**Background**

A builder of show computers fits them out one at a time for shop counters, receptions and exhibition stands. It wants a desktop computer case in the shape of a short cab-over pick-up truck with an open bed. The case stands on four free-turning wheels and is pushed by hand. Customers ask for different fit-outs, so the body must be modular and open to change with hand tools. About ten a year are needed.

**Goals**

- House a working computer: a Mini-ITX mainboard (170 x 170 mm), a 3.5 inch disk (101.6 x 147 x 26.1 mm) and two half-height 5.25 inch optical drives (146 x 41.3 mm faces). The maker picks the models.
- Both disc trays open fully, 130 mm, within the truck's own outline, and a disc lifts straight out.
- Fans are seen turning at the front and at the rear.
- The computer comes out for service without damage to the case.

**Constraints**

- At most 470 mm long, 320 mm wide and 430 mm high; at most 10 kg fitted out, so that one person can lift it.
- 230 V mains, about 80 W. Inside air at most 10 °C above the room.
- A hand leaning on the middle of the roof: 160 N. A push on the windscreen: 50 N.
- It is pushed over a 7 mm mains cord lying on the table.
- Pressing the power button or pushing in a plug must not make it roll away.
- Indoors, 10 to 35 °C.

The maker is a general prototype workshop with welding, woodworking, lathes, mills, saws, sheet-metal work and 3D printing. It buys in castings, mouldings, stock sections, circuit boards and surface finishing.

The designer's answer:

**1. What the brief asks in numbers**

I plan on 7.6 kg fitted out. Adding up the pieces gives nearer 8.7 kg, so I use that for strength: 21 N a wheel.

- Roof: 160 N on the middle cross member.
- Cord: a 59 mm radius wheel needs 21 × 27.9 / 52 = 11 N of push to climb 7 mm.
- Cooling: 80 W at a 10 °C rise needs 80 / (1.2 × 1005 × 10) = 6.6 litres of air a second.

**2. A body that can be rearranged**

A folded sheet body would be light, but each new fit-out would need new blanks. I choose a frame of 16 mm slotted 6063-T6 rail. M4 screws enter tapped strips in the slots, so a joint can sit anywhere along a rail. The frame takes 4.9 m at 0.32 kg/m, or 1.6 kg. A 20 mm section would add about 0.9 kg and leave little of the 10 kg.

Two 80 mm fans at 96 mm pitch fill 192 mm. A 32 mm cover each side makes the body 256 mm wide.

**3. Trays over the bed**

If the drives faced sideways, an open tray would make the truck about 400 mm wide against 320. They face the tail instead, and an open tray ends at y 396, inside the rear mudguards at y 401.

Both drives must be 170 mm models. Above, the body of a 200 mm one would pass through the windscreen's underside by 13 mm; the short one stays 6.6 mm behind that plane. Below, a 200 mm one would stand only 1.6 mm behind the windscreen fans, whose inner guards and screws need 3.2 mm; the short one stands 21 mm behind their plane.

The back bar is cranked forward to lie across the gap between the bezels. A disc in the lower tray lifts out 0.6 mm behind it. The rear roof is cut back for both discs.

**4. The computer as a drawer**

Reaching the board through the roof would mean removing bonded panels and both drives. The left wall is therefore the front of a drawer that slides out between side rail and belt rail, an opening 70 mm high. An ATX supply, 86 mm high, doesn't pass. An SFX unit, 63.5 mm, clears the belt rail by 6.5 mm and a screw head under it by 1.9 mm, and everything on the board is lower.

The disk hangs under the tray and comes off first, by four screws from below. Mains inlet, ports and button all face sideways. A push on them acts across the tyres, which castors would not resist.

**5. Roof and windscreen under a hand**

*Tie bars.* Three 6061-T6 bars, 15.875 x 6.35 mm, span the roof rails. In the middle, 160 × 240 / 4 = 9,600 N mm over 107 mm³ gives 90 MPa, against a yield of 240 MPa. The ends are stepped to 3.5 mm where they lie on the rails. At 3.5 mm throughout, the bar would reach 296 MPa and yield.

*Pillars.* They slope at 41 degrees, and each butts against a mitre on its roof rail. The eave joint's web alone yields at about 0.7 N m; the roof load puts about 3.4 N m there. The butt takes the compression and the web only pulls.

*Screen carrier.* One 3.42 mm 5052 plate ties the pillars together behind the ABS. Its tongue comes to rest on the nose's upper band, so the 5.8 mm strip below each fan window spans 112 mm from there to the pillar. A push in the middle of that strip gives 50 × 112 / 4 = 1,400 N mm over 11.3 mm³, or 124 MPa, against about 160 MPa.

**6. Axles and wheels**

Each axle is a 4 mm rod in two brackets under a rail beam. The tyre's middle is 32.7 mm from the middle of its bracket, so weight alone gives 21 × 32.7 / 6.28 = 110 MPa. With the hand shared evenly it is 320 MPa. The hand stands nearer the front axle, which makes it about 385 MPa there. Mild steel would bend; quenched and tempered 42CrMo4 holds.

The hubs run directly on the rod with 0.3 mm of play, between a collar and a domed nut. At a friction of 0.3 the bearings need 0.3 × 85 × 2 / 59 = 0.9 N of push, so ball bearings bring nothing.

The beams hang from full-width bolsters, whose undersides clear the tyres by 5 mm. L-plates from bolster to side rails stop the axles swinging fore and aft. Four legs end 20 mm above the table and catch the body if an axle gives way.

On wheels this free, 0.9 N, or a slope of 1%, would send the truck off a counter. So the legs are tapped from below, and the rear two carry rubber parking feet on M4 studs. Screwed up, a foot clears the table by 10 mm and the cord by 3 mm. To park, both are turned down by hand: 14 turns to the table and two more, or 1.4 mm, to take the weight off the rear tyres, as the axle springs back 0.75 mm. At a friction of 0.3 they then hold 0.3 × 42 = 12.6 N.

**7. Fans, power and leads**

Four bought 12 V fans blow outward, two in the windscreen and two in the tailgate. Air enters through the open windows. Each needs 3 mN m at 2,200 rpm, or 0.7 W, from a 1.8 W motor. Together they draw 0.6 A through a 1.1 A resettable fuse on a small fan board. The trays have their own motors, rated at 3 N.

A child could reach bare blades from outside and through the windows and the bed, the processor fan's too. So wire guards cover both faces of the four fans and the top of the processor fan, whose other face lies on the fins. Their rings leave gaps of 5.5 mm, narrower than a child's finger.

The 200 W supply keeps all mains wiring inside its case and is bonded to the bare floor tray. The long fan leads run in adhesive clips along the nose and the right belt rail.

**8. Making ten a year**

- Rails: sawn to length and black anodised, but for the silver legs and roof rails; only the roof rails are mitred, and only the legs tapped.
- Joints, L-plates, brackets: laser-cut DC01, bent, then plated; the axle brackets are blackened and the two red corner joints painted. One shape of each joint serves left and right.
- Nut strips: laser-cut and tapped C45, because mild steel would strip with under three turns of M4.
- Covers, backings, walls: laser-cut 5052, some bent, anodised.
- Visible panels: laser-cut ABS. The tail panel is screwed on; elastic polyurethane bonds the others where they lie on metal, because a 192 mm panel grows 0.3 mm more than aluminium over 25 °C.
- Tyres and hubs: printed in PA12, since ten sets don't justify a mould. The tyre is a hollow shell with gussets, and the powder leaves through its bore.
- Tie bars milled; axles, collars and domed nuts turned.
- Bought: drives, disk, mainboard, supply, fans, fan guards, parking feet, plugs, screws.

**9. Order of assembly**

1. Slide the nut strips into each rail while its ends are open.
2. Build the floor frame, bolsters, legs, uprights and beams.
3. Add the posts, belt rails, pillars, roof rails and front backing.
4. Fit the tailgate with its fans.
5. Lower in the drives, hung from two tie bars; add the third bar, back bar and rear roof.
6. Fit the nose, windscreen, roof and right wall.
7. Fit mudguards, axles, wheels and parking feet.
8. Build the drawer on the bench, slide it in and screw it down.
9. Hang the disk and plug in.

For service, take off the disk, unplug the fans and drives, undo two screws from below and eight in the wall, and draw the computer out.

**10. Check against the brief**

- Size: met. 421 mm of 470 from the screen's tongue to the rear mudguards, 286 mm of 320 over the rear axle nuts, 388 mm of 430 high.
- Mass: met on estimate, 7.6 to 8.7 kg of 10; to be weighed.
- Computer parts: met, with both drives limited to 170 mm.
- Trays: met, 130 mm within the outline. Discs: to be tested. A centred disc passes the back bar by 0.6 mm, one lying forward in its recess by only 0.1 mm. Bending tolerances can use that up, so the bar must be relieved there before release.
- Fans in view: met, two at each end.
- Service: met. No bond is cut, and the supply, the tallest part, passes the last screw head by 1.9 mm.
- Change with hand tools: met for the frame, nose, windscreen and tailgate, which unscrew. Missed for the roof panels, bed caps and right wall, which are glued to the rails; they need screws instead.
- 160 N on the roof: to be tested. The knee joints are the weakest link and should yield at about 200 N, a margin of only 1.25.
- 50 N on the windscreen: to be tested. By the sum above the carrier holds, even when pushed on its lower edge. Without the help of the pillar's butt the roof corner joints would yield at about 45 N. The butt's share must be worked out first; if it is too small, those joints need thicker sheet.
- Mains cord: to be tested. The front bolster joint should bear about 54 N a wheel against 11 N; the rear one has half the L-plates and is weaker, and its load is still to be calculated.
- Plugs and button: met for rolling. Fore and aft the truck stands fast only with its parking feet down; with them up, 0.9 N, or a slope of 1%, can send it off a counter. The feet should hold 12.6 N; their grip on a smooth top is to be tested.
- 80 W: met by the 200 W supply. Temperature rise: to be tested with the fan guards on, as they cost some air flow.
- 10 to 35 °C: to be tested on the glued panels.

Two more weak spots stay open. The thin axles won't survive a drop: they must be thicker, unless the builder agrees to ship the truck on blocks under its legs. Rail joints hold by friction, so their screws need checking after transport; the builder has yet to be asked to take that on.

design.py (build123d, millimetres) builds the pieces and their assembly, and ends with product, the parts list, where each made piece names the folder of its shop programs. Its other words: bodies: what moves as one, the first standing still; joins: how the copies of a body hold; joints: a tree, each at 0 in the pose drawn; rolls: how it runs on the floor; cables: drawn only; order: each copy with the way it comes from, and how far; show: about six seconds of the product at work; along: threaded on before the wire is fixed; yearly: how many are made in a year; spec: the ratings, loads, sizes and flows of such a product; drives: what moves each axis. Part 1 of 3:

FILE: design.py
"""Truck: a computer case of 16 mm slotted rails on four free wheels.

x runs across, y from the nose to the tail, z up from the table.
"""
from math import cos, radians, sin, tan

from build123d import *


# ---------------------------------------------------------------- the kit
RAIL, RAIL_CORNER = 16, 1
MID = RAIL / 2
SLOT, LIP = 4.4, 1.1
CHANNEL, CHANNEL_DEPTH = 7.6, 3.3
SLOT_FLOOR, SLOT_DEPTH, CORE_HOLE = 4, 5.1, 3.3
NUT_W, NUT_T, NUT_PITCH = 7, 1.9, 8
SHORT_NUT, LONG_NUT = 2, 11  # holes in a nut strip
M3_HOLE, M4_HOLE = 3.4, 4.5
SCREW_TIP = 0.3  # the least that a screw passes its nut strip
SHEET, BEND_R = 1.21, 0.8  # plated joints and anodised covers
HEAVY, HEAVY_R = 1.9, 1.9  # axle and hanger brackets, rear roof
PANEL, THICK_PANEL = 1.6, 3.2  # black ABS
FLANGE, RELIEF, JOINT_PLAY = 15.8, 0.8, 0.2
CORNER_ARM, CORNER_HOLE, CORNER_MITRE = 36, 28, 45
HINGE_ARM, HINGE_HOLE, HINGE_WEB_HOLE, HINGE_MITRE = 45, 39, 18, 30
MUDGUARD_ANGLE = 60
L_WIDTH, L_LONG, L_SHORT, L_HOLE, L_T = 14, 18, 14, 13, 1.52
COVER_W, COVER_LONG, COVER_MEDIUM, COVER_SHORT = 32, 80, 48, 32
MODULE = 96

# ---------------------------------------------------------------- wheels and axles
WHEEL_R, TYRE_W = 59, 56
SHOULDER_R, BAND_W, RING_R = 56.5, 24, 50.5
LUGS, LUG_GAP, LUG_DEPTH = 26, 5, 3
RIBS, RIB_GAP, RIB_DEPTH = 84, 1.5, 0.8
TYRE_WALL, SIDE_WALL, TYRE_ROOM_R, GUSSETS, GUSSET_T = 2, 1.8, 53.5, 8, 1.6
RECESS_R, RECESS = 29, 6
RIM_R, BARREL_R, DISC_R = 34, 30.8, 25
SLEEVE_D, HUB_BOSS_D, HUB_BOSS_R, HUB_SCREWS = 10, 7, 14, 3
HUB_POCKETS, POCKET_R, POCKET_D, STUD_R = 6, 19, 7.5, 11.5
AXLE_D, AXLE_DROP = 4, 8
RUNNING_PLAY, END_FLOAT, PRINT_PLAY = 0.3, 0.25, 0.3
SLEEVE_END, CAP_SEAT = -23.5, 25  # from the middle of the tyre
CAP_D, CAP_H, CAP_EDGE = 12.5, 9, 4
CAP_FLATS, CAP_RECESS_D = 11.112, 17  # 7/16 inch hexagon, and room in the hub for its socket
CAP_THREAD, CAP_PITCH, CAP_GRIP, CAP_TAPPED, CAP_DEPTH = 3, 0.5, 5.5, 6.3, 7.1
NECK_D, NECK_W = 2.3, 1.3  # the thread's relief
COLLAR_D, COLLAR_L = 12, 8
FRONT_AXLE_Y, REAR_AXLE_Y = 65, 324
FRONT_BEAM, REAR_BEAM = 140, 154  # the ends reach almost to the tyres
AXLE_BRACKET_FOOT, AXLE_BRACKET_LEG, AXLE_BRACKET_HOLE = 20, 14, 4.1
WHEEL_OUT = COLLAR_L + END_FLOAT - SLEEVE_END  # beam end to the middle of the tyre
AXLE_OUT = WHEEL_OUT + CAP_SEAT + END_FLOAT + CAP_GRIP

# ---------------------------------------------------------------- frame
HALF, LENGTH = 128, 388
X_SLOT, X_IN = HALF - MID, HALF - RAIL
SET_BACK = 1  # a rail ends short of a corner joint's bend
Z_BEAM = WHEEL_R + AXLE_DROP
Z_LEG, Z_FLOOR, Z_BELT, Z_TAIL, Z_KNEE, Z_ROOF = 20, 139, 241, 267, 286, 381
Z_BOLSTER, Z_POST, Z_EAVE = Z_FLOOR - RAIL, Z_FLOOR + RAIL, Z_ROOF - RAIL
FRONT_POST, CAB_BACK, LEG_X = 128, 282, 49
FRONT_BOLSTER_Y, REAR_BOLSTER_Y = FRONT_AXLE_Y + RAIL, REAR_AXLE_Y - RAIL
FOOT_D, FOOT_H, FOOT_STUD, FOOT_TAPPED = 18, 10, 20, 22  # parking feet, which clear a 7 mm cord when screwed up
SLOPE, PILLAR = 41, 120
Y_EAVE = RAIL + (Z_EAVE - Z_KNEE) / tan(radians(SLOPE))
PILLAR_S = (Z_EAVE - Z_KNEE) / sin(radians(SLOPE)) - PILLAR  # the pillar is pushed up against the roof rail, so that the eave joint isn't bent
INNER_MUDGUARDS_Y = (139, 248)
TIE_Y, TIE_END_T, COUNTERSINK = (106, 152, 214), 3.5, 9
TIE_W, TIE_T, TIE_ROOT = 15.875, 6.35, 0.762  # 5/8 x 1/4 inch bar
TIE_STEP_X, TIE_DROP = X_IN - 3, TIE_T - TIE_END_T  # the step clears the eave joint

# ---------------------------------------------------------------- cladding
BUMPER_X, BUMPER_STRIP_Z, BUMPER_STRIP_W, SHIM_D = 85, 167, 11, 12
Z_POST_COVER = 179
FRONT_PANEL_Z, FRONT_TOP, BAND_Z, BAND_SEAM_Z, BAND_HALF = 171, 289, 262, 278, 82
FRONT_STRIP_X, FRONT_STRIP_W, CENTRE_STRIP_TOP = 87, 12, 253
BACKING_H, BACKING_NECK, BACKING_EAR, BACKING_EAR_H, BACKING_SCREWS = 110, 108, 15, 68, (12, 56)
BACKING_WINDOWS = [(s * 46, 38, 64, 44, 8) for s in (-1, 1)]
COVER_S, SCREEN_S, FAN_PLATE_L, SCREEN_TOP = -10, -12, 88, 116  # distances up the slope
FAN_X, FAN_S, TAIL_FAN_Z, FAN_OPENING = 48, 34, 205, 78
BROW_HOLE_S, BROW_HOLE_D, BROW_BAND_S, BROW_BANDS = 88, 5, 92, 2
EDGE_X, EDGE_W, EDGE_S, DIVIDER_L, TAB_S, TAB_W = 88, 9, -7, 97, -30, 14
CARRIER_T, CARRIER_HALF, CARRIER_TOP = 3.42, 126, 104
BROW_S, BROW_BAND_W = SCREEN_S + FAN_PLATE_L + JOINT_PLAY, (SCREEN_TOP - BROW_BAND_S) / BROW_BANDS
SKIRT_Y, SKIRT_SCREW_Y, SKIRT_PITCH, SKIRT_SCREWS, SPACER = (37, 351), 64, 80, 4, 3
SIDE_PANELS, SIDE_PANEL_Z, DOOR_TAB_Y = 4, 153, 22
SILL_Y, SILL_STEP_Y, SILL_Z = (18, 370), 290, 257
TRIM_Y, TRIM_Z, TRIM_W = (29, 360), 151, 10
BED_CAP_W, TAIL_PLATE_SCREW_X, TAIL_PLATE_BELOW = 38, 86, 12
BACK_SCREW_Z, BACK_BAR_Z = 263, 324
BACK_CRANK_X = 94.5  # the back bar is cranked forward to the drives' bezels
ROOF_HALF, ROOF_EAR, ROOF_NECK = 126, 37, 8  # the rear roof's ears
TAIL_SCREW_X = 60
VISOR_HALF, VISOR_Y, BROW_Y = 88, 86, 92

# ---------------------------------------------------------------- bought units
FAN, FAN_T, FAN_HOLES, FAN_HOLE_D = 80, 25, 71.5, 4.3  # 80 mm fan standard
FAN_FLANGE, FAN_BORE, FAN_HUB, FAN_BLADES, FAN_BEARING = 4, 76.4, 33, 7, 5
STRUT_ROOT, STRUT_ANGLE, STRUT_L = 15, -50, 30
GUARD_WIRE, GUARD_EYE_D, GUARD_EYE_T = 1.5, 7.8, 1.6
FAN_RINGS, COOLER_RINGS = (8, 15, 22, 29, 36), (6, 13, 20, 27)  # gaps of 5.5 keep a child's finger out
DRIVE_W, DRIVE_H, BEZEL = 146, 41.3, 5  # 5.25 inch half-height bay, SFF-8551
DRIVE_HOLE_Y, DRIVE_HOLE_PITCH, DRIVE_HOLE_Z = 47.4, 79.2, (10, 21.8)  # SFF-8551
SHORT_DRIVE = 165
DRIVE_X, DRIVE_Z, DRIVE_PITCH = -27, 279, 48
DISC_TRAY_W, DISC_TRAY_L, DISC_TRAY_Z, DISC_TRAY_H, TRAY_TRAVEL = 126, 155, 21, 14, 130
HANGER_T, HANGER_Z, HANGER_PITCH, HANGER_HOLES = 3.42, 277, 6, 14
HANGER_SHELF, HANGER_TOP = 8, 13  # the two tapped holes, counted from the lowest
HANGER_Y = (TIE_Y[2] - DRIVE_HOLE_PITCH, TIE_Y[2])
HANGER_STEP = TIE_Y[1] - HANGER_Y[0]
BEZEL_Y = HANGER_Y[1] + DRIVE_HOLE_Y
Z_TIE = Z_ROOF - TIE_DROP
BRACKET_DROP = Z_TIE - HANGER_Z - HANGER_TOP * HANGER_PITCH
BRACKET_FOOT, BRACKET_HOLE, BRACKET_WING, BRACKET_NECK, BRACKET_END = 20, 13, 23, 6, 5
BRACKET_X = DRIVE_W / 2 + HANGER_T + HEAVY

# ---------------------------------------------------------------- the computer: a drawer in the left wall
TRAY_T, TRAY_X, TRAY_Y = 1.52, (-120, 123), (149, 355)  # it lies on both side rails
TRAY_TAB_W, TRAY_TAB_H, TRAY_TAB_HOLE, TRAY_HOLDS_Y = 14, 17, 11, (165, 250)
TRAY_TABS_Y = (TRAY_Y[0] + TRAY_TAB_W / 2, TRAY_Y[1] - TRAY_TAB_W / 2)
TRAY_VENTS = [(92, 252, 36, 124, 8), (-89, 208, 34, 56, 8), (20, 312, 70, 30, 8), (0, 225, 60, 60, 8)]
Z_TRAY = Z_POST + TRAY_T
CLINCH_HOLE = 5.4  # for M4 clinch nuts and wide-barrel M3 standoffs
SUPPLY_W, SUPPLY_D, SUPPLY_H, SUPPLY_Y = 125, 63.5, 100, 85  # SFX supply
SUPPLY_HOLES = [(s * 56.5, y) for s in (-1, 1) for y in (-25.75, 0)]  # SFX, 6-32
INLET_ROW, SUPPLY_WINDOW, WINDOW_R, UNC6_HOLE = -11, (100, 32), 4, 3.9
SUPPLY_Z = Z_POST + SUPPLY_D / 2
BUTTON_AT, BUTTON_HOLE = (TRAY_TABS_Y[0], 200), 8.3
BOARD, BOARD_T, BOARD_Y, STANDOFF = 170, 1.6, 253, 10  # Mini-ITX
# Seen from the component side, ports toward +y and card slot toward -x: holes C, F, H and J.
BOARD_HOLES = [(-78.65, -10.16), (78.83, -33.02), (-78.65, -165.1), (78.83, -165.1)]  # Mini-ITX
PORT_W, PORT_H, PORT_FROM_C, PORT_SINK, PORT_GAP, PORT_R = 158.75, 44.45, 7.52, 2.24, 2, 0.5  # ATX port aperture
PORT_OFFSET = BOARD_HOLES[0][0] + PORT_FROM_C + PORT_W / 2
BOARD_X, Z_BOARD = HALF - PORT_GAP, Z_POST + STANDOFF
SINK_AT, SINK_W, SINK_L, SINK_H = (40, -98), 72, 64, 30
COOLER, COOLER_T, COOLER_HUB, COOLER_BLADES = 60, 10, 24, 9  # 60 mm processor fan
COOLER_HOLES = 50  # 60 mm fan standard
BUTTON_HEADER, COOLER_HEADER, PINS_H = (80, -145), (-10, -75), 8
DISK_W, DISK_L, DISK_H, DISK_Y = 101.6, 147, 26.1, 146  # 3.5 inch disk
DISK_HOLES_Y, DISK_HOLE_Z = (28.5, 130.1), 6.35  # SFF-8301 side holes, 6-32
Z_DISK_BASE = Z_POST - MID + DISK_HOLE_Z
SATA_W, PLUG_H, PLUG_IN, PLUG_OUT, SATA_Z = 44, 7, 6, 10, 9
PLUG_GRIP, CORE_D = 0.06, 1.4
DATA_W, DATA_X, ATX_W, ATX_D, ATX_X, SOCKET_Y, SOCKET_H = 14, (-40, -20, 0), 52, 10, 44, -162, 9
FAN_BOARD_W, FAN_BOARD_L, FAN_BOARD_AT = 28, 58, (-70, 318)
FAN_BOARD_HOLES = [(0, -24.5), (0, 24.5)]
FAN_HEADERS, INLET_HEADER = [(6, y) for y in (-15, -5, 5, 15)], (-7, -15)
EARTH_AT, EARTH_STUD_D, LUG_T, LUG_REACH, LUG_BARREL, WASHER_T = (-60, 159), 4, 0.8, 14, 4.4, 0.8
CLIP_L, CLIP_W, CLIP_H, CLIP_WALL, PAIR_PITCH = 10, 13, 6.4, 1.2, 3.2
BELT_CLIPS_Y, NOSE_CLIPS_X, NOSE_CLIP_Z, TRAY_CLIP_AT = (70, 160, 250), (50, -50), 250, (20, 347)
PIN_PITCH, HEADER_FLOOR, HEADER_H, FAN_PLUG_H = 2.54, 0.76, 7, 12  # 2.54 mm keyed headers
UNC6, UNC6_PITCH = 3.5, 0.794  # 6-32 UNC
CASE_SCREW_L = 4.76  # 3/16 inch, for the shallow side holes of an SFF-8301 disk

SIDES = (-1, 1)
LOW = (Align.CENTER, Align.CENTER, Align.MIN)
HIGH = (Align.CENTER, Align.CENTER, Align.MAX)


# ================================================================ rails
def rail_section():
    half_slot = [(SLOT / 2, MID), (SLOT / 2, MID - LIP), (CHANNEL / 2, MID - LIP),
                 (CHANNEL / 2, MID - CHANNEL_DEPTH), (SLOT_FLOOR / 2, MID - SLOT_DEPTH)]
    with BuildSketch() as section:
        RectangleRounded(RAIL, RAIL, RAIL_CORNER)
        with PolarLocations(0, 4):
            Polygon(*[(-x, y) for x, y in half_slot], *half_slot[::-1], align=None, mode=Mode.SUBTRACT)
        Circle(CORE_HOLE / 2, mode=Mode.SUBTRACT)
    return section.sketch


def rail(length):
    with BuildPart() as part:
        extrude(rail_section(), amount=length)
    return part.part


CUT = {
    "Side rail": LENGTH - 2 * SET_BACK,
    "Cross rail": 2 * X_IN,
    "Bolster": 2 * HALF,
    "Leg": Z_BOLSTER - Z_LEG,
    "Upright": Z_FLOOR - Z_BEAM - RAIL,
    "Front beam": FRONT_BEAM,
    "Rear beam": REAR_BEAM,
    "Front post": FRONT_POST,
    "Rear post": Z_TAIL - SET_BACK - Z_POST,
    "Belt rail": LENGTH - 2 * RAIL,
    "Cab post": Z_EAVE - Z_BELT,
    "Pillar": PILLAR,
    "Roof rail": CAB_BACK - SET_BACK - Y_EAVE + MID * tan(radians(SLOPE)),
}


def make_side_rail():
    return rail(CUT["Side rail"])


def make_cross_rail():
    return rail(CUT["Cross rail"])


def make_bolster():
    return rail(CUT["Bolster"])


def make_leg():
    """Its lower end is tapped for a parking foot."""
    with BuildPart() as part:
        add(rail(CUT["Leg"]))
        Cylinder(2, FOOT_TAPPED, align=LOW, mode=Mode.SUBTRACT)
    return part.part


def make_upright():
    return rail(CUT["Upright"])


def make_front_beam():
    return rail(CUT["Front beam"])


def make_rear_beam():
    return rail(CUT["Rear beam"])


def make_front_post():
    return rail(CUT["Front post"])


def make_rear_post():
    return rail(CUT["Rear post"])


def make_belt_rail():
    return rail(CUT["Belt rail"])


def make_cab_post():
    return rail(CUT["Cab post"])


def make_pillar():
    return rail(CUT["Pillar"])


def make_roof_rail():
    """Its front end is mitred to butt against the pillar."""
    length = CUT["Roof rail"]
    with BuildPart() as part:
        extrude(rail_section(), amount=length + RAIL)
        split(bisect_by=Plane((0, 0, length), z_dir=(-sin(radians(SLOPE)), 0, cos(radians(SLOPE)))), keep=Keep.BOTTOM)
    return part.part


# ================================================================ joints and brackets
def setback(angle):
    """From a wrap joint's apex to the end of its cross bend."""
    return (BEND_R + (SHEET if angle < 0 else 0)) * tan(radians(abs(angle)) / 2)


def flange_outline(angle, arm, mitre):
    """A flange, from the apex along the arm and up from the web."""
    start, slant = setback(angle) + RELIEF, 1 / tan(radians(mitre))
    return [(start, BEND_R), (arm, BEND_R), (arm, FLANGE), (start + (FLANGE - BEND_R) * slant, FLANGE)]


def web_edges(sides):
    inner = MID + JOINT_PLAY / 2 - BEND_R if len(sides) == 2 else MID - BEND_R
    return (-inner if len(sides) == 2 else BEND_R - MID), inner


def wrap_joint(angle, arm, mitre, flange_hole, web_holes, sides):
    """Two flanged arms on one web. It bends toward the flanges by a positive angle. Web holes on the second arm are negative."""
    back, (y0, y1) = setback(angle), web_edges(sides)
    start = back + RELIEF
    centre = (back, 0, BEND_R if angle > 0 else -BEND_R - SHEET)
    with BuildPart() as part:
        with BuildSketch(Plane.YZ.offset(back)) as web:
            with Locations(((y0 + y1) / 2, -SHEET / 2)):
                Rectangle(y1 - y0, SHEET)
        extrude(amount=arm - back)
        root = Plane.YZ.offset(back) * web.sketch_local
        revolve(root, Axis(centre, (0, 1 if angle > 0 else -1, 0)), abs(angle) / 2)
        for side in sides:
            with BuildSketch(Plane.YZ.offset(start)):
                with Locations((side * y1, BEND_R)):
                    Circle(BEND_R + SHEET)
                    Circle(BEND_R, mode=Mode.SUBTRACT)
                    Rectangle(RAIL, RAIL, align=(Align.MIN if side > 0 else Align.MAX, Align.MAX), mode=Mode.INTERSECT)
            extrude(amount=arm - start)
            with BuildSketch(Plane.XZ.offset(-side * (y1 + BEND_R))):
                Polygon(*flange_outline(angle, arm, mitre), align=None)
                with Locations((flange_hole, MID)):
                    Circle(M4_HOLE / 2, mode=Mode.SUBTRACT)
            extrude(amount=SHEET, dir=(0, side, 0))
        mirror(about=Plane((0, 0, 0), z_dir=(cos(radians(angle / 2)), 0, -sin(radians(angle / 2)))))
        for along in web_holes:
            with Locations(Rot(0, angle if along < 0 else 0, 0) * Pos(along, 0, 0)):
                Hole(M4_HOLE / 2, SHEET)
    return part.part


CORNER_JOINT = (90, CORNER_ARM, CORNER_MITRE, CORNER_HOLE, (CORNER_HOLE, -CORNER_HOLE), (1,))
KNEE_JOINT = (SLOPE - 90, HINGE_ARM, HINGE_MITRE, HINGE_HOLE, (), SIDES)
EAVE_JOINT = (-SLOPE, HINGE_ARM, HINGE_MITRE, HINGE_HOLE, (), SIDES)
MUDGUARD = (MUDGUARD_ANGLE, HINGE_ARM, HINGE_MITRE, HINGE_HOLE, (HINGE_WEB_HOLE,), SIDES)


def make_corner_joint():
    return wrap_joint(*CORNER_JOINT)


def make_knee_joint():
    return wrap_joint(*KNEE_JOINT)


def make_eave_joint():
    return wrap_joint(*EAVE_JOINT)


def make_mudguard():
    """The kit's angle joint: its web is meant to be bent by hand, and is bent back after a knock."""
    return wrap_joint(*MUDGUARD)


def bent_angle(foot, leg, width, t, r):
    """A right angle with its outer corner on the y axis: the foot along x, the leg along z."""
    with BuildPart() as part:
        with BuildSketch(Plane.XZ) as side:
            Polygon((0, 0), (foot, 0), (foot, t), (t, t), (t, leg), (0, leg), align=None)
            fillet(side.vertices().sort_by_distance((t, t, 0))[0], r)
            fillet(side.vertices().sort_by_distance((0, 0, 0))[0], r + t)
        extrude(amount=width / 2, both=True)
    return part.part


def make_l_plate():
    with BuildPart() as part:
        add(bent_angle(L_LONG, L_SHORT, L_WIDTH, L_T, L_T))
        with Locations((L_HOLE, 0, L_T), Location((L_T, 0, MID), (0, 90, 0))):
            Hole(M4_HOLE / 2, L_T)
    return part.part


def make_axle_bracket():
    with BuildPart() as part:
        add(bent_angle(AXLE_BRACKET_FOOT, AXLE_BRACKET_LEG, L_WIDTH, HEAVY, HEAVY_R))
        with Locations((L_HOLE, 0, HEAVY)):
            Hole(M4_HOLE / 2, HEAVY)
        with Locations(Location((HEAVY, 0, AXLE_DROP), (0, 90, 0))):
            Hole(AXLE_BRACKET_HOLE / 2, HEAVY)
    return part.part


def make_hanger_bracket():
    """The winged foot has three holes, so that one shape serves all four hangers."""
    with BuildPart() as part:
        add(bent_angle(BRACKET_FOOT, BRACKET_DROP + BRACKET_END, RAIL, HEAVY, HEAVY_R))
        with Locations((BRACKET_NECK, 0, 0)):
            Box(BRACKET_FOOT - BRACKET_NECK, 2 * BRACKET_WING, HEAVY, align=(Align.MIN, Align.CENTER, Align.MIN))
        with Locations(*[(BRACKET_HOLE, k * HANGER_STEP, HEAVY) for k in (-1, 0, 1)]):
            Hole(M4_HOLE / 2, HEAVY)
        with Locations(Location((HEAVY, 0, BRACKET_DROP), (0, 90, 0))):
            Hole(M3_HOLE / 2, HEAVY)
    return part.part


BACK_BAR_Y = BEZEL_Y + BEZEL + JOINT_PLAY
BACK_CRANK = CAB_BACK + SHEET - BACK_BAR_Y


def make_back_bar():
    """Its middle lies across the gap between the two bezels, clear of the discs and the eject buttons."""
    with BuildPart() as part:
        with Locations((-BACK_CRANK_X, 0, 0)):
            add(bent_angle(BACK_CRANK_X, BACK_CRANK - SHEET, RAIL, SHEET, SHEET))
        with Locations(Location((SHEET - BACK_CRANK_X, 0, BACK_CRANK + SHEET), (0, 180, 0))):
            add(bent_angle(HALF - BACK_CRANK_X + SHEET, MID, RAIL, SHEET, SHEET))
        with Locations((-X_SLOT, 0, BACK_CRANK + SHEET)):
            Hole(M4_HOLE / 2, SHEET)
        mirror(about=Plane.YZ)
    return part.part


def make_front_backing():
    """It takes a push on the nose panels to the posts. Its ears end under the knee joints."""
    with BuildPart() as part:
        with Locations((-X_IN, BACKING_EAR_H / 2, 0)):
            add(bent_angle(RAIL, BACKING_EAR, BACKING_EAR_H, SHEET, SHEET))
        with Locations(*[Location((SHEET - X_IN, y, MID), (0, 90, 0)) for y in BACKING_SCREWS]):
            Hole(M4_HOLE / 2, SHEET)
        mirror(about=Plane.YZ)
        add(plate(oblong(-BACKING_NECK, BACKING_NECK, 0, BACKING_H), SHEET, windows=BACKING_WINDOWS))
    return part.part


ROOF_BACK = CAB_BACK + SHEET + HEAVY
ROOF_L = ROOF_BACK - TIE_Y[2] - MID - JOINT_PLAY
ROOF_GAP_L, ROOF_GAP_HALF = ROOF_BACK - BACK_BAR_Y, X_SLOT + MID - COVER_W
ROOF_NOTCH_L, ROOF_NOTCH_HALF = ROOF_BACK - CAB_BACK + CORNER_ARM + SET_BACK, X_IN - SET_BACK
ROOF_HOLE = HEAVY + CORNER_HOLE


def make_rear_roof():
    """x runs forward from two ears that are screwed to the cab posts. It is cut back over the discs and round the corner joints."""
    with BuildPart() as part:
        add(bent_angle(ROOF_L, ROOF_EAR, 2 * ROOF_HALF, HEAVY, HEAVY_R))
        Box(2 * ROOF_GAP_L, 2 * ROOF_GAP_HALF, ROOF_EAR, align=LOW, mode=Mode.SUBTRACT)
        with Locations(*[(0, s * (ROOF_NOTCH_HALF + MID), 0) for s in SIDES]):
            Box(2 * ROOF_NOTCH_L, RAIL, ROOF_NECK, align=LOW, mode=Mode.SUBTRACT)
        with Locations(*[Location((HEAVY, s * X_SLOT, ROOF_HOLE), (0, 90, 0)) for s in SIDES]):
            Hole(M4_HOLE / 2, HEAVY)
    return part.part


# ================================================================ flat pieces
def oblong(x0, x1, y0, y1):
    return [(x0, y0), (x1, y0), (x1, y1), (x0, y1)]


def notched(half, y0, y1, neck, step):
    """A plate of that half width, which narrows to neck above step."""
    return [(-half, y0), (half, y0), (half, step), (neck, step), (neck, y1), (-neck, y1), (-neck, step), (-half, step)]


def plate(outline, t, holes=(), windows=()):
    """holes: (x, y, diameter); windows: (x, y, width, height, corner radius)."""
    with BuildPart() as part:
        with BuildSketch():
            Polygon(*outline, align=None)
            for x, y, d in holes:
                with Locations((x, y)):
                    Circle(d / 2, mode=Mode.SUBTRACT)
            for x, y, w, h, r in windows:
                with Locations((x, y)):
                    RectangleRounded(w, h, r, mode=Mode.SUBTRACT)
        extrude(amount=t, dir=(0, 0, 1))
    return part.part


def nut_holes(count):
    return [(k * NUT_PITCH, 0) for k in range(count)]


def nut_strip(count):
    outline = oblong(-NUT_PITCH / 2, (count - 0.5) * NUT_PITCH, -NUT_W / 2, NUT_W / 2)
    return plate(outline, NUT_T, [(x, y, 4) for x, y in nut_holes(count)])


def make_nut_strip():
    return nut_strip(SHORT_NUT)


def make_long_nut_strip():
    return nut_strip(LONG_NUT)


HANGER_TAPPED = [(0, k * HANGER_PITCH) for k in (HANGER_SHELF, HANGER_TOP)]


def make_hanger():
    plain = [(0, k * HANGER_PITCH, M3_HOLE) for k in range(HANGER_HOLES) if k not in (HANGER_SHELF, HANGER_TOP)]
    outline = oblong(-MID / 2, MID / 2, -MID / 2, (HANGER_HOLES - 1) * HANGER_PITCH + MID / 2)
    return plate(outline, HANGER_T, plain + [(x, y, 3) for x, y in HANGER_TAPPED])


TIE_BRACKETS_X = [DRIVE_X + s * (BRACKET_X - BRACKET_HOLE) for s in SIDES]
TIE_TAPPED, TIE_SUNK = [(x, 0) for x in TIE_BRACKETS_X], [(s * X_SLOT, 0) for s in SIDES]


def make_tie_bar():
    """Stepped at both ends, where it lies on the roof rails with z = 0."""
    with BuildPart() as part:
        with BuildSketch(Plane.XZ) as side:
            Polygon(*[(x, -z) for x, z in notched(HALF, -TIE_END_T, TIE_DROP, TIE_STEP_X, 0)][::-1], align=None)
            fillet([side.vertices().sort_by_distance((s * TIE_STEP_X, 0, 0))[0] for s in SIDES], TIE_ROOT)
        extrude(amount=TIE_W / 2, both=True)
        with Locations(*[(x, y, TIE_END_T) for x, y in TIE_SUNK]):
            CounterSinkHole(M4_HOLE / 2, COUNTERSINK / 2, TIE_T, 90)
        with Locations(*TIE_TAPPED):
            Hole(2)
    return part.part


def cover(length):
    return plate(oblong(-MID, COVER_W - MID, -length / 2, length / 2), SHEET, [(0, 0, M4_HOLE)])


def make_long_cover():
    return cover(COVER_LONG)


def make_medium_cover():
    return cover(COVER_MEDIUM)


def make_short_cover():
    return cover(COVER_SHORT)


def make_shim():
    return plate(oblong(-SHIM_D / 2, SHIM_D / 2, -SHIM_D / 2, SHIM_D / 2), SHEET, [(0, 0, M4_HOLE)])


SKIRT_SCREWS_Y = [SKIRT_SCREW_Y + k * SKIRT_PITCH for k in range(SKIRT_SCREWS)]


def make_skirt():
    return plate(oblong(*SKIRT_Y, 0, COVER_W), SHEET, [(y, MID, M4_HOLE) for y in SKIRT_SCREWS_Y])


def make_sill():
    (y0, y1), top = SILL_Y, SILL_Z - Z_BELT
    return plate([(y0, -RAIL), (y1, -RAIL), (y1, 0), (SILL_STEP_Y, 0), (SILL_STEP_Y, top), (y0, top)], SHEET)


def make_tail_plate():
    return plate(oblong(-HALF, HALF, -TAIL_PLATE_BELOW, RAIL), SHEET, [(s * TAIL_PLATE_SCREW_X, 0, M4_HOLE) for s in (-1, 1)])


def make_cab_back_plate():
    """Notched round the roof's corner joint; it ends under the rear roof's bend."""
    top, step = Z_ROOF - HEAVY_R - Z_BELT, Z_ROOF - CORNER_ARM - SET_BACK - Z_BELT
    outline = [(-MID, 0), (COVER_W - MID, 0), (COVER_W - MID, top), (MID, top), (MID, step), (-MID, step)]
    return plate(outline, SHEET, [(0, z - Z_BELT, M4_HOLE) for z in (BACK_SCREW_Z, BACK_BAR_Z)])


def make_divider():
    return plate(oblong(-MID, MID, 0, DIVIDER_L), SHEET)


def make_side_trim():
    return plate(oblong(*TRIM_Y, 0, TRIM_W), SHEET)


def make_front_strip():
    return plate(oblong(0, FRONT_STRIP_W, Z_POST_COVER, FRONT_TOP), SHEET)


def make_centre_strip():
    return plate(oblong(-MID, MID, -MID, CENTRE_STRIP_TOP - Z_FLOOR - MID), SHEET, [(0, 0, M4_HOLE)])


def make_bumper_strip():
    return plate(oblong(-COVER_LONG / 2, COVER_LONG / 2, 0, BUMPER_STRIP_W), SHEET)


def make_side_panel():
    return plate(oblong(0, MODULE - JOINT_PLAY, 0, Z_BELT - SIDE_PANEL_Z), PANEL)


def make_door_panel():
    """The first side panel, with a tab down over the corner joint; it doesn't open."""
    w, h, drop = MODULE - JOINT_PLAY, Z_BELT - SIDE_PANEL_Z, Z_FLOOR - SIDE_PANEL_Z
    a, b = DOOR_TAB_Y - RAIL, SKIRT_Y[0] - RAIL + MID
    return plate([(0, 0), (a, 0), (a, drop), (b, drop), (b, 0), (w, 0), (w, h), (0, h)], PANEL)


def make_bed_cap():
    return plate(oblong(0, BED_CAP_W, CAB_BACK + 2, SILL_Y[1]), SHEET)


def make_front_panel():
    return plate(oblong(JOINT_PLAY, MODULE - JOINT_PLAY, FRONT_PANEL_Z, FRONT_TOP), PANEL)


def make_lower_band():
    return plate(oblong(-BAND_HALF, BAND_HALF, BAND_Z, BAND_SEAM_Z - JOINT_PLAY), THICK_PANEL)


def make_upper_band():
    return plate(oblong(-BAND_HALF, BAND_HALF, BAND_SEAM_Z, FRONT_TOP), THICK_PANEL)


FAN_CORNERS = [(a * FAN_HOLES / 2, b * FAN_HOLES / 2) for a in (-1, 1) for b in (-1, 1)]


def fan_cutout(x, y):
    return [(x, y, FAN_OPENING)] + [(x + a, y + b, 5.2) for a, b in FAN_CORNERS]


def make_fan_plate():
    low = SCREEN_S - FAN_S
    return plate(oblong(-FAN_X, FAN_X, low, low + FAN_PLATE_L), PANEL, fan_cutout(0, 0))


BROW_HOLES = [(k * FAN_X, BROW_HOLE_S, BROW_HOLE_D) for k in (-1, 0, 1)]
SCREEN_COVERS = {"Long cover": COVER_S + COVER_LONG / 2, "Medium cover": COVER_S + COVER_LONG + COVER_MEDIUM / 2}


def make_brow_panel():
    return plate(oblong(-MODULE, MODULE, BROW_S, SCREEN_TOP), PANEL, BROW_HOLES)


def make_brow_band():
    return plate(oblong(-BAND_HALF, BAND_HALF, 0, BROW_BAND_W - JOINT_PLAY), PANEL)


def make_screen_edge():
    return plate(oblong(0, EDGE_W, EDGE_S, BROW_S - JOINT_PLAY), PANEL)


def make_brow_edge():
    return plate(oblong(0, EDGE_W, BROW_S, SCREEN_TOP), PANEL)


def make_screen_carrier():
    """It spans the pillars, under their covers and screws. Its windows locate the fans, and its tongue stands out under the divider."""
    half = [(TAB_W / 2, TAB_S), (TAB_W / 2, SCREEN_S), (MODULE, SCREEN_S), (MODULE, COVER_S), (CARRIER_HALF, COVER_S), (CARRIER_HALF, CARRIER_TOP)]
    holes = [(s * X_SLOT, along, M4_HOLE) for s in SIDES for along in SCREEN_COVERS.values()] + [(0, TAB_S + MID, M4_HOLE)]
    windows = [(s * FAN_X, FAN_S, FAN + 2 * JOINT_PLAY, FAN + 2 * JOINT_PLAY, WINDOW_R) for s in SIDES]
    return plate(half + [(-x, y) for x, y in half[::-1]], CARRIER_T, holes + BROW_HOLES, windows)


TAIL_SCREWS = [(s * TAIL_SCREW_X, z) for s in (-1, 1) for z in (Z_FLOOR + MID, Z_TAIL - MID)]


def make_tail_panel():
    outline = notched(X_IN - SET_BACK, Z_FLOOR, Z_TAIL, HALF - CORNER_ARM - SET_BACK, Z_TAIL - RAIL - SET_BACK)
    holes = fan_cutout(-FAN_X, TAIL_FAN_Z) + fan_cutout(FAN_X, TAIL_FAN_Z)
    return plate(outline, PANEL, holes + [(x, z, M4_HOLE) for x, z in TAIL_SCREWS])


def roof_panel(front, back):
    return plate(oblong(-HALF, HALF, front + MID + JOINT_PLAY, back - MID - JOINT_PLAY), THICK_PANEL)


def make_front_roof():
    return roof_panel(*TIE_Y[:2])


def make_middle_roof():
    return roof_panel(*TIE_Y[1:])


def make_brow_strip():
    return plate(oblong(-HALF, HALF, BROW_Y, TIE_Y[0] - MID - JOINT_PLAY), THICK_PANEL)


def make_visor():
    return plate(oblong(-VISOR_HALF, VISOR_HALF, VISOR_Y, TIE_Y[0] + MID), PANEL)


def make_visor_lap():
    return plate(oblong(-MID, MID, VISOR_Y, TIE_Y[0] + MID), PANEL)


def on_mainboard(x, y):
    """Its ports face +x."""
    return BOARD_X + y, BOARD_Y - x


STANDOFFS = [on_mainboard(x, y) for x, y in BOARD_HOLES] + [(FAN_BOARD_AT[0] + x, FAN_BOARD_AT[1] + y) for x, y in FAN_BOARD_HOLES]
TRAY_NUTS = [(L_HOLE - X_IN, y) for y in TRAY_HOLDS_Y] + [(s * (DISK_W / 2 + L_HOLE), DISK_Y + y) for s in SIDES for y in DISK_HOLES_Y]


def make_floor_tray():
    """Its underside is flush, so that it slides over the side rail. Two tabs carry the port plate."""
    holes = [(*p, CLINCH_HOLE) for p in STANDOFFS + TRAY_NUTS] + [(*EARTH_AT, EARTH_STUD_D)]
    with BuildPart() as part:
        add(plate(oblong(*TRAY_X, *TRAY_Y), TRAY_T, holes, TRAY_VENTS))
        with Locations(*[Location((HALF, y, 0), (0, 0, 180)) for y in TRAY_TABS_Y]):
            add(bent_angle(MID, TRAY_TAB_H, TRAY_TAB_W, TRAY_T, TRAY_T))
        with Locations(*[Location((HALF, y, TRAY_TAB_HOLE), (0, 90, 0)) for y in TRAY_TABS_Y]):
            Hole(M4_HOLE / 2, TRAY_T)
    return part.part


def make_port_plate():
    """The left wall and the drawer's front, with the skirt's and the sill's outline. The ATX shield snaps into 0.94 to 1.32 of bare metal."""
    (y0, y1), step = SILL_Y, Z_POST + SET_BACK
    outline = [(SKIRT_Y[0], Z_FLOOR), (SKIRT_Y[1], Z_FLOOR), (SKIRT_Y[1], step), (y1, step), (y1, Z_BELT),
               (SILL_STEP_Y, Z_BELT), (SILL_STEP_Y, SILL_Z), (y0, SILL_Z), (y0, step), (SKIRT_Y[0], step)]
    holes = [(y, z, M4_HOLE) for y in SKIRT_SCREWS_Y for z in (Z_FLOOR + MID, Z_BELT - MID)]
    holes += [(y, Z_POST + TRAY_TAB_HOLE, M4_HOLE) for y in TRAY_TABS_Y] + [(*BUTTON_AT, BUTTON_HOLE)]
    holes += [(SUPPLY_Y + x, SUPPLY_Z - y, UNC6_HOLE) for x, y in SUPPLY_HOLES]
    ports = (BOARD_Y - PORT_OFFSET, Z_BOARD - PORT_SINK + PORT_H / 2, PORT_W, PORT_H, PORT_R)
    return plate(outline, SHEET, holes, [ports, (SUPPLY_Y, SUPPLY_Z - INLET_ROW, *SUPPLY_WINDOW, WINDOW_R)])


def make_fan_board():
    outline = oblong(-FAN_BOARD_W / 2, FAN_BOARD_W / 2, -FAN_BOARD_L / 2, FAN_BOARD_L / 2)
    return plate(outline, BOARD_T, [(x, y, 3.2) for x, y in FAN_BOARD_HOLES])


# ================================================================ wheels
def make_tyre():
    """A hollow shell with gussets; z points outward from its middle."""
    # printed in one piece, as ten a year pay for no mould
    w, band, web = TYRE_W / 2, BAND_W / 2, RECESS - TYRE_W / 2
    bore, room = BARREL_R + PRINT_PLAY, TYRE_W / 2 - SIDE_WALL
    shoulder = [(RING_R - 1, w), (RING_R, w - 0.8), (RING_R + 1, w), (RING_R + 2.5, w - 0.5), (SHOULDER_R, w - 2.5),
                (WHEEL_R - 0.8, w - 10), (WHEEL_R - 0.6, band + 1), (WHEEL_R, band + 0.6)]
    hollow = [(WHEEL_R - RIB_DEPTH - TYRE_WALL, band - 2), (TYRE_ROOM_R, band - 0.5), (TYRE_ROOM_R - 0.7, room - 3), (RING_R - 2, room), (RIM_R + 4, room)]
    with BuildPart() as part:
        with BuildSketch(Plane.XZ):
            Polygon((bore, w - 1), (RIM_R + 1, w - 1), (RIM_R + 4, w), *shoulder, *[(r, -z) for r, z in shoulder[::-1]],
                    (RECESS_R + 2, -w), (RECESS_R, web), (SLEEVE_D / 2 + PRINT_PLAY, web), (SLEEVE_D / 2 + PRINT_PLAY, web + TYRE_WALL),
                    (bore + 0.5, web + TYRE_WALL), (bore + 2, -room), *[(r, -z) for r, z in hollow[::-1]], *hollow,
                    (RIM_R + 1, room - 1), (bore, room - 1), align=None)
        revolve(axis=Axis.Z)
        with PolarLocations((bore + 0.5 + TYRE_ROOM_R + 0.5) / 2, GUSSETS):
            Box(TYRE_ROOM_R - bore, GUSSET_T, 2 * room + 0.4)
        for side in (1, -1):
            with Locations((0, 0, side * (band + 1 + w / 2))), PolarLocations(WHEEL_R, LUGS, 90 * (1 - side) / LUGS):
                Box(2 * LUG_DEPTH + 3, LUG_GAP, w, rotation=(0, -side * 4, 0), mode=Mode.SUBTRACT)
        with PolarLocations(WHEEL_R, RIBS):
            Box(2 * RIB_DEPTH, RIB_GAP, BAND_W - 1, mode=Mode.SUBTRACT)
        with Locations((0, 0, web + TYRE_WALL)), PolarLocations(HUB_BOSS_R, HUB_SCREWS):
            Hole(M3_HOLE / 2, TYRE_WALL)
    return part.part


def make_hub():
    """Rim, raised disc and barrel; the ribbed sleeve runs on the axle."""
    w, base, bore = TYRE_W / 2, RECESS + TYRE_WALL - TYRE_W / 2, (AXLE_D + RUNNING_PLAY) / 2
    under, seat = w - 6, CAP_RECESS_D / 2
    with BuildPart() as part:
        with BuildSketch(Plane.XZ) as profile:
            Polygon((bore, SLEEVE_END), (SLEEVE_D / 2 - 0.5, SLEEVE_END), (SLEEVE_D / 2, SLEEVE_END + 0.5), (SLEEVE_D / 2, under),
                    (BARREL_R - 2, under), (BARREL_R - 2, base), (BARREL_R - 0.5, base), (BARREL_R, base + 0.5), (BARREL_R, w - 1),
                    (RIM_R, w - 1), (RIM_R, w + 1), (RIM_R - 2.5, w + 1), (DISC_R + 3, w - 4), (DISC_R + 1, w - 4), (DISC_R, w - 0.5),
                    (STUD_R + 3, w + 1), (seat, w + 1), (seat, CAP_SEAT), (bore, CAP_SEAT), align=None)
            fillet([profile.vertices().sort_by_distance((r, w + 1, 0))[0] for r in (RIM_R, RIM_R - 2.5)], 1)
        revolve(axis=Axis.Z)
        with Locations((0, 0, base)):
            with PolarLocations((SLEEVE_D / 2 + BARREL_R - 2) / 2, 2 * HUB_SCREWS):
                Box(BARREL_R - SLEEVE_D / 2, GUSSET_T, under - base, align=LOW)
            with PolarLocations(HUB_BOSS_R, HUB_SCREWS):
                Cylinder(HUB_BOSS_D / 2, under - base, align=LOW)
                Cylinder(1.15, 10, align=LOW, mode=Mode.SUBTRACT)
        with Locations((0, 0, w - 4)), PolarLocations(POCKET_R, HUB_POCKETS):
            Cone(POCKET_D / 2 - 1, POCKET_D / 2 + 0.5, 6, align=LOW, mode=Mode.SUBTRACT)
        with BuildSketch(Plane.XY.offset(w)):
            with PolarLocations(STUD_R, HUB_POCKETS, 180 / HUB_POCKETS):
                RegularPolygon(2.3, 6)
        extrude(amount=3)
    return part.part


AXLE_CHAMFER = 0.3


def axle_shoulder(beam):
    return beam / 2 + AXLE_OUT - CAP_GRIP


def axle(beam):
    """A cap is screwed onto each end with thread locker, up to the shoulder."""
    shoulder = axle_shoulder(beam)
    with BuildPart() as part:
        Cylinder(CAP_THREAD / 2, 2 * (shoulder + CAP_GRIP))
        chamfer(part.edges().filter_by(GeomType.CIRCLE), AXLE_CHAMFER)
        Cylinder(CAP_THREAD / 2, 2 * (shoulder + NECK_W), mode=Mode.SUBTRACT)
        Cylinder(NECK_D / 2, 2 * (shoulder + NECK_W))
        Cylinder(AXLE_D / 2, 2 * shoulder)
    return part.part


def make_front_axle():
    return axle(FRONT_BEAM)


def make_rear_axle():
    return axle(REAR_BEAM)


COLLAR_BORE = AXLE_D + 0.2


def make_collar():
    with BuildPart() as part:
        Cylinder(COLLAR_D / 2, COLLAR_L, align=LOW)
        chamfer(part.edges().filter_by(GeomType.CIRCLE), AXLE_CHAMFER)
        Hole(COLLAR_BORE / 2)
        with Locations(Location((0, 0, COLLAR_L / 2), (0, 90, 0))):
            Cylinder(1.5, COLLAR_D, align=LOW, mode=Mode.SUBTRACT)
    return part.part


def make_axle_cap():
    """A domed nut; its flats lie in the hub's recess."""
    with BuildPart() as part:
        Cylinder(CAP_D / 2, CAP_H, align=LOW)
        fillet(part.edges().sort_by(Axis.Z)[-1], CAP_EDGE)
        with BuildSketch():
            RegularPolygon(CAP_FLATS / 2, 6, major_radius=False)
        extrude(amount=CAP_H, mode=Mode.INTERSECT)
        with BuildSketch(Plane.XZ):
            r, core = CAP_THREAD / 2, (CAP_THREAD - CAP_PITCH) / 2
            Polygon((0, 0), (r, 0), (r, CAP_TAPPED), (core, CAP_TAPPED), (core, CAP_DEPTH), (0, CAP_DEPTH + 0.6 * core), align=None)
        revolve(axis=Axis.Z, mode=Mode.SUBTRACT)
    return part.part


# ================================================================ bought units
def make_fan_frame():
    """The outlet face, with the struts, is z = 0."""
    with BuildPart() as part:
        with BuildSketch(Plane.XY, Plane.XY.offset(FAN_FLANGE - FAN_T)):
            RectangleRounded(FAN, FAN, 4)
            with Locations(*FAN_CORNERS):
                Circle(FAN_HOLE_D / 2, mode=Mode.SUBTRACT)
        extrude(amount=-FAN_FLANGE)
        Cylinder(FAN / 2 - 0.3, FAN_T, align=HIGH)
        Cylinder(FAN_BORE / 2, FAN_T, align=HIGH, mode=Mode.SUBTRACT)
        strut = Location((STRUT_ROOT, 0, 0), (0, 0, STRUT_ANGLE))
        with PolarLocations(0, 4), Locations(strut * Pos(STRUT_L / 2 - 2, 0, -2.2)):
            Box(STRUT_L, 3.5, 2.3, align=HIGH)
        with Locations((0, 0, -0.5)):
            Cylinder(FAN_HUB / 2, 4, align=HIGH)
            Cylinder(4, 17, align=HIGH)
        with Locations((0, 0, -3)):
            Cylinder(1.55, FAN_T, align=HIGH, mode=Mode.SUBTRACT)
        with Locations((FAN / 2, -26.5, 0)):  # the lead's way through the flanges
            Box(11, 7, FAN_T, align=HIGH, mode=Mode.SUBTRACT)
        with Locations(strut * Pos(STRUT_L / 2 + 2, 0, 0)):
            Box(STRUT_L + 6, 2 * CORE_D + 0.2, 2.2, align=HIGH, mode=Mode.SUBTRACT)
    return part.part


def make_fan_cover():
    with BuildPart() as part:
        Cylinder(STRUT_ROOT - 0.2, 0.5, align=HIGH)
    return part.part


def make_fan_stator():
    """Four wound poles round the bearing tube."""
    with BuildPart() as part:
        with Locations((0, 0, -13)):
            Cylinder(6, 8)
            with PolarLocations(8, 4, 45):
                Cylinder(4, 7, rotation=(0, 90, 0))
            with PolarLocations(11.5, 4, 45):
                Box(1.2, 10, 5)
            Cylinder(4, 9, mode=Mode.SUBTRACT)
    return part.part


def make_fan_rotor():
    with BuildPart() as blade:
        for radius, chord, pitch, sweep in ((12, 16, 58, 0), (25, 23, 37, 1.5), (38, 30, 27, 6)):
            with BuildSketch(Plane.YZ.offset(radius)):
                with Locations(Location((sweep, -14.5), pitch)):
                    Rectangle(chord, 1.2)
        loft()
        Cylinder(FAN_BORE / 2 - 1, 2 * FAN_T, rotation=(0, 0, 180), mode=Mode.INTERSECT)
    with BuildPart() as part:
        with Locations((0, 0, -5.5)):
            Cylinder(FAN_HUB / 2, 18, align=HIGH)
        chamfer(part.edges().sort_by(Axis.Z)[0], 1)
        with PolarLocations(0, FAN_BLADES, 180 / FAN_BLADES):
            add(blade.part)
        Cylinder(FAN_HUB / 2 - 2, 22, align=HIGH, mode=Mode.SUBTRACT)
        with Locations((0, 0, -3.2)):
            Cylinder(1.5, 19, align=HIGH)
    return part.part


DRIVE_HOLES = [(s, -DRIVE_HOLE_Y - k * DRIVE_HOLE_PITCH, z) for s in (-1, 1) for k in (0, 1) for z in DRIVE_HOLE_Z]

def optical_drive(length, dimples):
    """The back of the bezel is y = 0. dimples: (y, z, length, height) of the tabs pressed into the sides."""
    with BuildPart() as part:
        Box(DRIVE_W, length, DRIVE_H, align=(Align.CENTER, Align.MAX, Align.MIN))
        with Locations((0, 0, -0.5)):
            Box(DRIVE_W + 2, BEZEL, DRIVE_H + 1, align=(Align.CENTER, Align.MIN, Align.MIN))
        with Locations((0, BEZEL, DISC_TRAY_Z + DISC_TRAY_H / 2)):
            Box(DISC_TRAY_W + 0.4, 2 * DISC_TRAY_L + 0.2, DISC_TRAY_H + 0.4, mode=Mode.SUBTRACT)
        with Locations((-50, BEZEL, 10)):  # eject button
            Box(16, 2, 5)
        with Locations((0, -length, SATA_Z + 1)):
            Box(DRIVE_W - 6, 4, 14, mode=Mode.SUBTRACT)
        with Locations((-DRIVE_X, -length, SATA_Z)):  # SATA 22-pin socket
            Box(SATA_W, 2 * PLUG_IN, PLUG_H, mode=Mode.SUBTRACT)
        for y, z, long, high in dimples:
            with Locations((-DRIVE_W / 2, y, z), (DRIVE_W / 2, y, z)):
                Box(2, long, high, mode=Mode.SUBTRACT)
        with Locations(*[(s * DRIVE_W / 2, y, z) for s, y, z in DRIVE_HOLES]):
            Cylinder(1.5, 12, rotation=(0, 90, 0), mode=Mode.SUBTRACT)
    return part.part


def make_short_drive():
    return optical_drive(SHORT_DRIVE, [(-8, 26, 4, 10), (-16, 5.5, 13, 6), (-65, 25, 10, 3)])


def make_disc_tray():
    with BuildPart() as part:
        with Locations((0, BEZEL, DISC_TRAY_Z)):
            Box(DISC_TRAY_W, DISC_TRAY_L, DISC_TRAY_H, align=(Align.CENTER, Align.MAX, Align.MIN))
        with Locations((0, BEZEL - 68, DISC_TRAY_Z + DISC_TRAY_H)):
            Hole(60.5, 6)  # 120 mm disc
            Hole(40.5, 8)  # 80 mm disc
        with BuildSketch():
            with Locations((0, BEZEL - 90)):
                SlotOverall(80, 36, rotation=90)
        extrude(amount=DRIVE_H, mode=Mode.SUBTRACT)
    return part.part


def make_power_supply():
    """Its inlet face is z = 0; it draws air in toward -y."""
    with BuildPart() as part:
        Box(SUPPLY_W, SUPPLY_D, SUPPLY_H, align=LOW)
        with Locations((28, INLET_ROW, 0)):  # IEC 60320 C14 inlet
            Box(24.5, 16.5, 15, align=LOW, mode=Mode.SUBTRACT)
        with Locations((4, INLET_ROW, 0)):  # mains switch
            Box(10, 16, 3, align=HIGH)
        with Locations((-26, INLET_ROW, 0)), GridLocations(6, 0, 7, 1):  # outlet vents
            Box(4, 28, 3, align=LOW, mode=Mode.SUBTRACT)
        with BuildSketch(Plane.XZ.offset(-SUPPLY_D / 2)):  # intake grille
            with Locations((0, SUPPLY_H / 2)):
                for r in (38, 31, 24, 17):
                    Circle(r)
                    Circle(r - 5, mode=Mode.SUBTRACT)
                Rectangle(3, 80, rotation=45, mode=Mode.SUBTRACT)
                Rectangle(3, 80, rotation=-45, mode=Mode.SUBTRACT)
        extrude(amount=3, mode=Mode.SUBTRACT)
        with Locations(*SUPPLY_HOLES):
            Cylinder(UNC6 / 2, 7, align=LOW, mode=Mode.SUBTRACT)
    return part.part


def make_hard_disk():
    """Its base is z = 0 and its connector end y = 0."""
    with BuildPart() as part:
        Box(DISK_W, DISK_L, DISK_H, align=(Align.CENTER, Align.MIN, Align.MAX))
        fillet(part.edges().filter_by(Axis.Z), 3)
        with Locations((0, DISK_L / 2, 0)):
            Box(DISK_W - 18, DISK_L - 20, 2, align=HIGH, mode=Mode.SUBTRACT)
        with Locations((0, 0, -SATA_Z)):
            Box(SATA_W, 2 * PLUG_IN, PLUG_H, mode=Mode.SUBTRACT)
        with Locations(*[(s * DISK_W / 2, y, -DISK_HOLE_Z) for s in SIDES for y in DISK_HOLES_Y]):
            Cylinder(UNC6 / 2, 12, rotation=(0, 90, 0), mode=Mode.SUBTRACT)
    return part.part


def make_mainboard():
    """The port edge is y = 0."""
    with BuildPart() as part:
        Box(BOARD, BOARD, BOARD_T, align=(Align.CENTER, Align.MAX, Align.MIN))
        with Locations(*BOARD_HOLES):
            Hole(2)
        for x, w, d in [(ATX_X, ATX_W, ATX_D)] + [(x, DATA_W, PLUG_H) for x in DATA_X]:
            with Locations((x, SOCKET_Y, BOARD_T)):
                Box(w + 2, d + 2, SOCKET_H, align=LOW)
            with Locations((x, SOCKET_Y, BOARD_T + SOCKET_H)):
                Box(w, d, PLUG_IN, align=HIGH, mode=Mode.SUBTRACT)
        for x, y, w, d, h in ((-5, -138, 134, 4, 30), (-78, -85, 9, 85, 11), (-40, -95, 22, 22, 3),
                              (*BUTTON_HEADER, 5, 13, PINS_H), (*COOLER_HEADER, 5, 8, PINS_H)):
            with Locations((x, y, BOARD_T)):  # memory, card slot, bridge chip, front-panel and fan headers
                Box(w, d, h, align=LOW)
        with Locations((30, -48, BOARD_T)), GridLocations(11, 0, 6, 1):  # capacitors
            Cylinder(4, 12, align=LOW)
    return part.part


def make_heat_sink():
    with BuildPart() as part:
        with Locations((*SINK_AT, BOARD_T)):
            Box(SINK_W, SINK_L, 5, align=LOW)
            with GridLocations(5, 0, 15, 1):
                Box(1.5, SINK_L, SINK_H, align=LOW)
    return part.part


COOLER_CORNERS = [(a * COOLER_HOLES / 2, b * COOLER_HOLES / 2) for a in (-1, 1) for b in (-1, 1)]


def make_cooler_frame():
    """The processor's fan. Its outlet face, z = 0, lies on the fins."""
    with BuildPart() as part:
        with BuildSketch():
            RectangleRounded(COOLER, COOLER, 3)
            Circle(COOLER / 2 - 1.5, mode=Mode.SUBTRACT)
            with Locations(*COOLER_CORNERS):
                Circle(FAN_HOLE_D / 2, mode=Mode.SUBTRACT)
        extrude(amount=-COOLER_T)
        with PolarLocations(0, 2, 45, 180):
            Box(COOLER, 3, 1.5, align=HIGH)
        Cylinder(COOLER_HUB / 2, 1.5, align=HIGH)
        Cylinder(3, COOLER_T - 2, align=HIGH)
        with Locations((0, 0, -1.5)):
            Cylinder(1.05, COOLER_T, align=HIGH, mode=Mode.SUBTRACT)
    return part.part


def make_cooler_rotor():
    with BuildPart() as part:
        with Locations((0, 0, -2.5)):
            Cylinder(COOLER_HUB / 2, COOLER_T - 3, align=HIGH)
        with Locations((0, 0, -6)), PolarLocations(COOLER_HUB / 2 + 7, COOLER_BLADES):
            Box(16, 10, 0.8, rotation=(35, 0, 0))
        Cylinder(COOLER_HUB / 2 - 2, COOLER_T - 1.5, align=HIGH, mode=Mode.SUBTRACT)
        with Locations((0, 0, -1.7)):
            Cylinder(1, COOLER_T - 3, align=HIGH)
    return part.part


def wire_guard(eyes, rings):
    """Rings of wire on four arms, whose flat eyes take the screws. The open middle lies over the fan's hub."""
    start, reach = rings[0] - GUARD_WIRE, eyes[-1][0] / cos(radians(45))
    with BuildPart() as part:
        with Locations(*eyes):
            Cylinder(GUARD_EYE_D / 2, GUARD_EYE_T, align=LOW)
        with Locations((0, 0, GUARD_EYE_T / 2)), PolarLocations((start + reach) / 2, 4, 45):
            Cylinder(GUARD_WIRE / 2, reach - start, rotation=(0, 90, 0))
        with Locations((0, 0, GUARD_EYE_T / 2 + 0.8 * GUARD_WIRE)):
            for radius in rings:
                Torus(radius, GUARD_WIRE / 2)
        with Locations(*eyes):
            Hole(2.6)
    return part.part


def make_fan_guard():
    return wire_guard(FAN_CORNERS, FAN_RINGS)


def make_cooler_guard():
    return wire_guard(COOLER_CORNERS, COOLER_RINGS)


def make_port_block():
    """The board's ports in their shield, whose rim lies on the inside of the port plate."""
    with BuildPart() as part:
        with Locations((PORT_OFFSET, PORT_GAP, PORT_H / 2 - PORT_SINK)):
            Box(PORT_W - 0.4, SHEET, PORT_H - 0.4, align=(Align.CENTER, Align.MIN, Align.CENTER))
            Box(PORT_W + 2.5, 0.3, PORT_H + 2.5, align=(Align.CENTER, Align.MAX, Align.CENTER))
        for x, w, h in ((-60, 13, 30), (-36, 19, 30), (-12, 19, 30), (24, 32, 13), (62, 16, 28)):
            with Locations((PORT_OFFSET + x, PORT_GAP + 2, BOARD_T)):
                Box(w, 26, h, align=(Align.CENTER, Align.MAX, Align.MIN))
            with Locations((PORT_OFFSET + x, PORT_GAP + 2, BOARD_T + h / 2)):
                Box(w - 5, 16, h - 6, mode=Mode.SUBTRACT)
    return part.part


def plug(width, depth):
    """It enters its socket along -z."""
    with BuildPart() as part:
        Box(width, depth + PLUG_GRIP, PLUG_IN, align=HIGH)
        Box(width, depth, PLUG_OUT, align=LOW)
        chamfer(part.edges().group_by(Axis.Z)[0], 0.5)
    return part.part


def make_drive_plug():
    return plug(SATA_W, PLUG_H)


def make_data_plug():
    return plug(DATA_W, PLUG_H)


def make_atx_plug():
    return plug(ATX_W, ATX_D)


def header_plug(pins):
    """It stands on the floor of its header."""
    with BuildPart() as part:
        Box(pins * PIN_PITCH - 1.5, 4.3, FAN_PLUG_H, align=LOW)
        with Locations((0, 0, HEADER_H)):
            Box(pins * PIN_PITCH, 5, FAN_PLUG_H - HEADER_H, align=LOW)
        with GridLocations(PIN_PITCH, 0, pins, 1):
            Box(0.7, 0.7, HEADER_H, align=LOW, mode=Mode.SUBTRACT)
    return part.part


def make_fan_plug():
    return header_plug(3)


def make_inlet_plug():
    return header_plug(2)


def make_cable_clip():
    """Self-adhesive; the leads run along x and go in under the open lip."""
    with BuildPart() as part:
        Box(CLIP_L, CLIP_W, CLIP_H, align=LOW)
        with Locations((0, 0, CLIP_WALL)):
            Box(CLIP_L, CLIP_W - 2 * CLIP_WALL, CLIP_H - 2 * CLIP_WALL, align=LOW, mode=Mode.SUBTRACT)
        with Locations((0, CLIP_W / 2, CLIP_WALL)):
            Box(CLIP_L, 4 * CLIP_WALL, 0.8, align=LOW, mode=Mode.SUBTRACT)
    return part.part


BUTTON_THREAD, BUTTON_BACK = 8, 18


def make_power_button():
    """The panel's face is z = 0."""
    with BuildPart() as part:
        for d, z0, z1 in ((7, -14, -8), (BUTTON_THREAD, -8, 0), (11, 0, 1.5), (6, 1.5, 3.5)):
            with Locations((0, 0, z0)):
                Cylinder(d / 2, z1 - z0, align=LOW)
        with Locations((-1, 0, -BUTTON_BACK), (1, 0, -BUTTON_BACK)):
            Box(0.6, 2, 4, align=LOW)
    return part.part
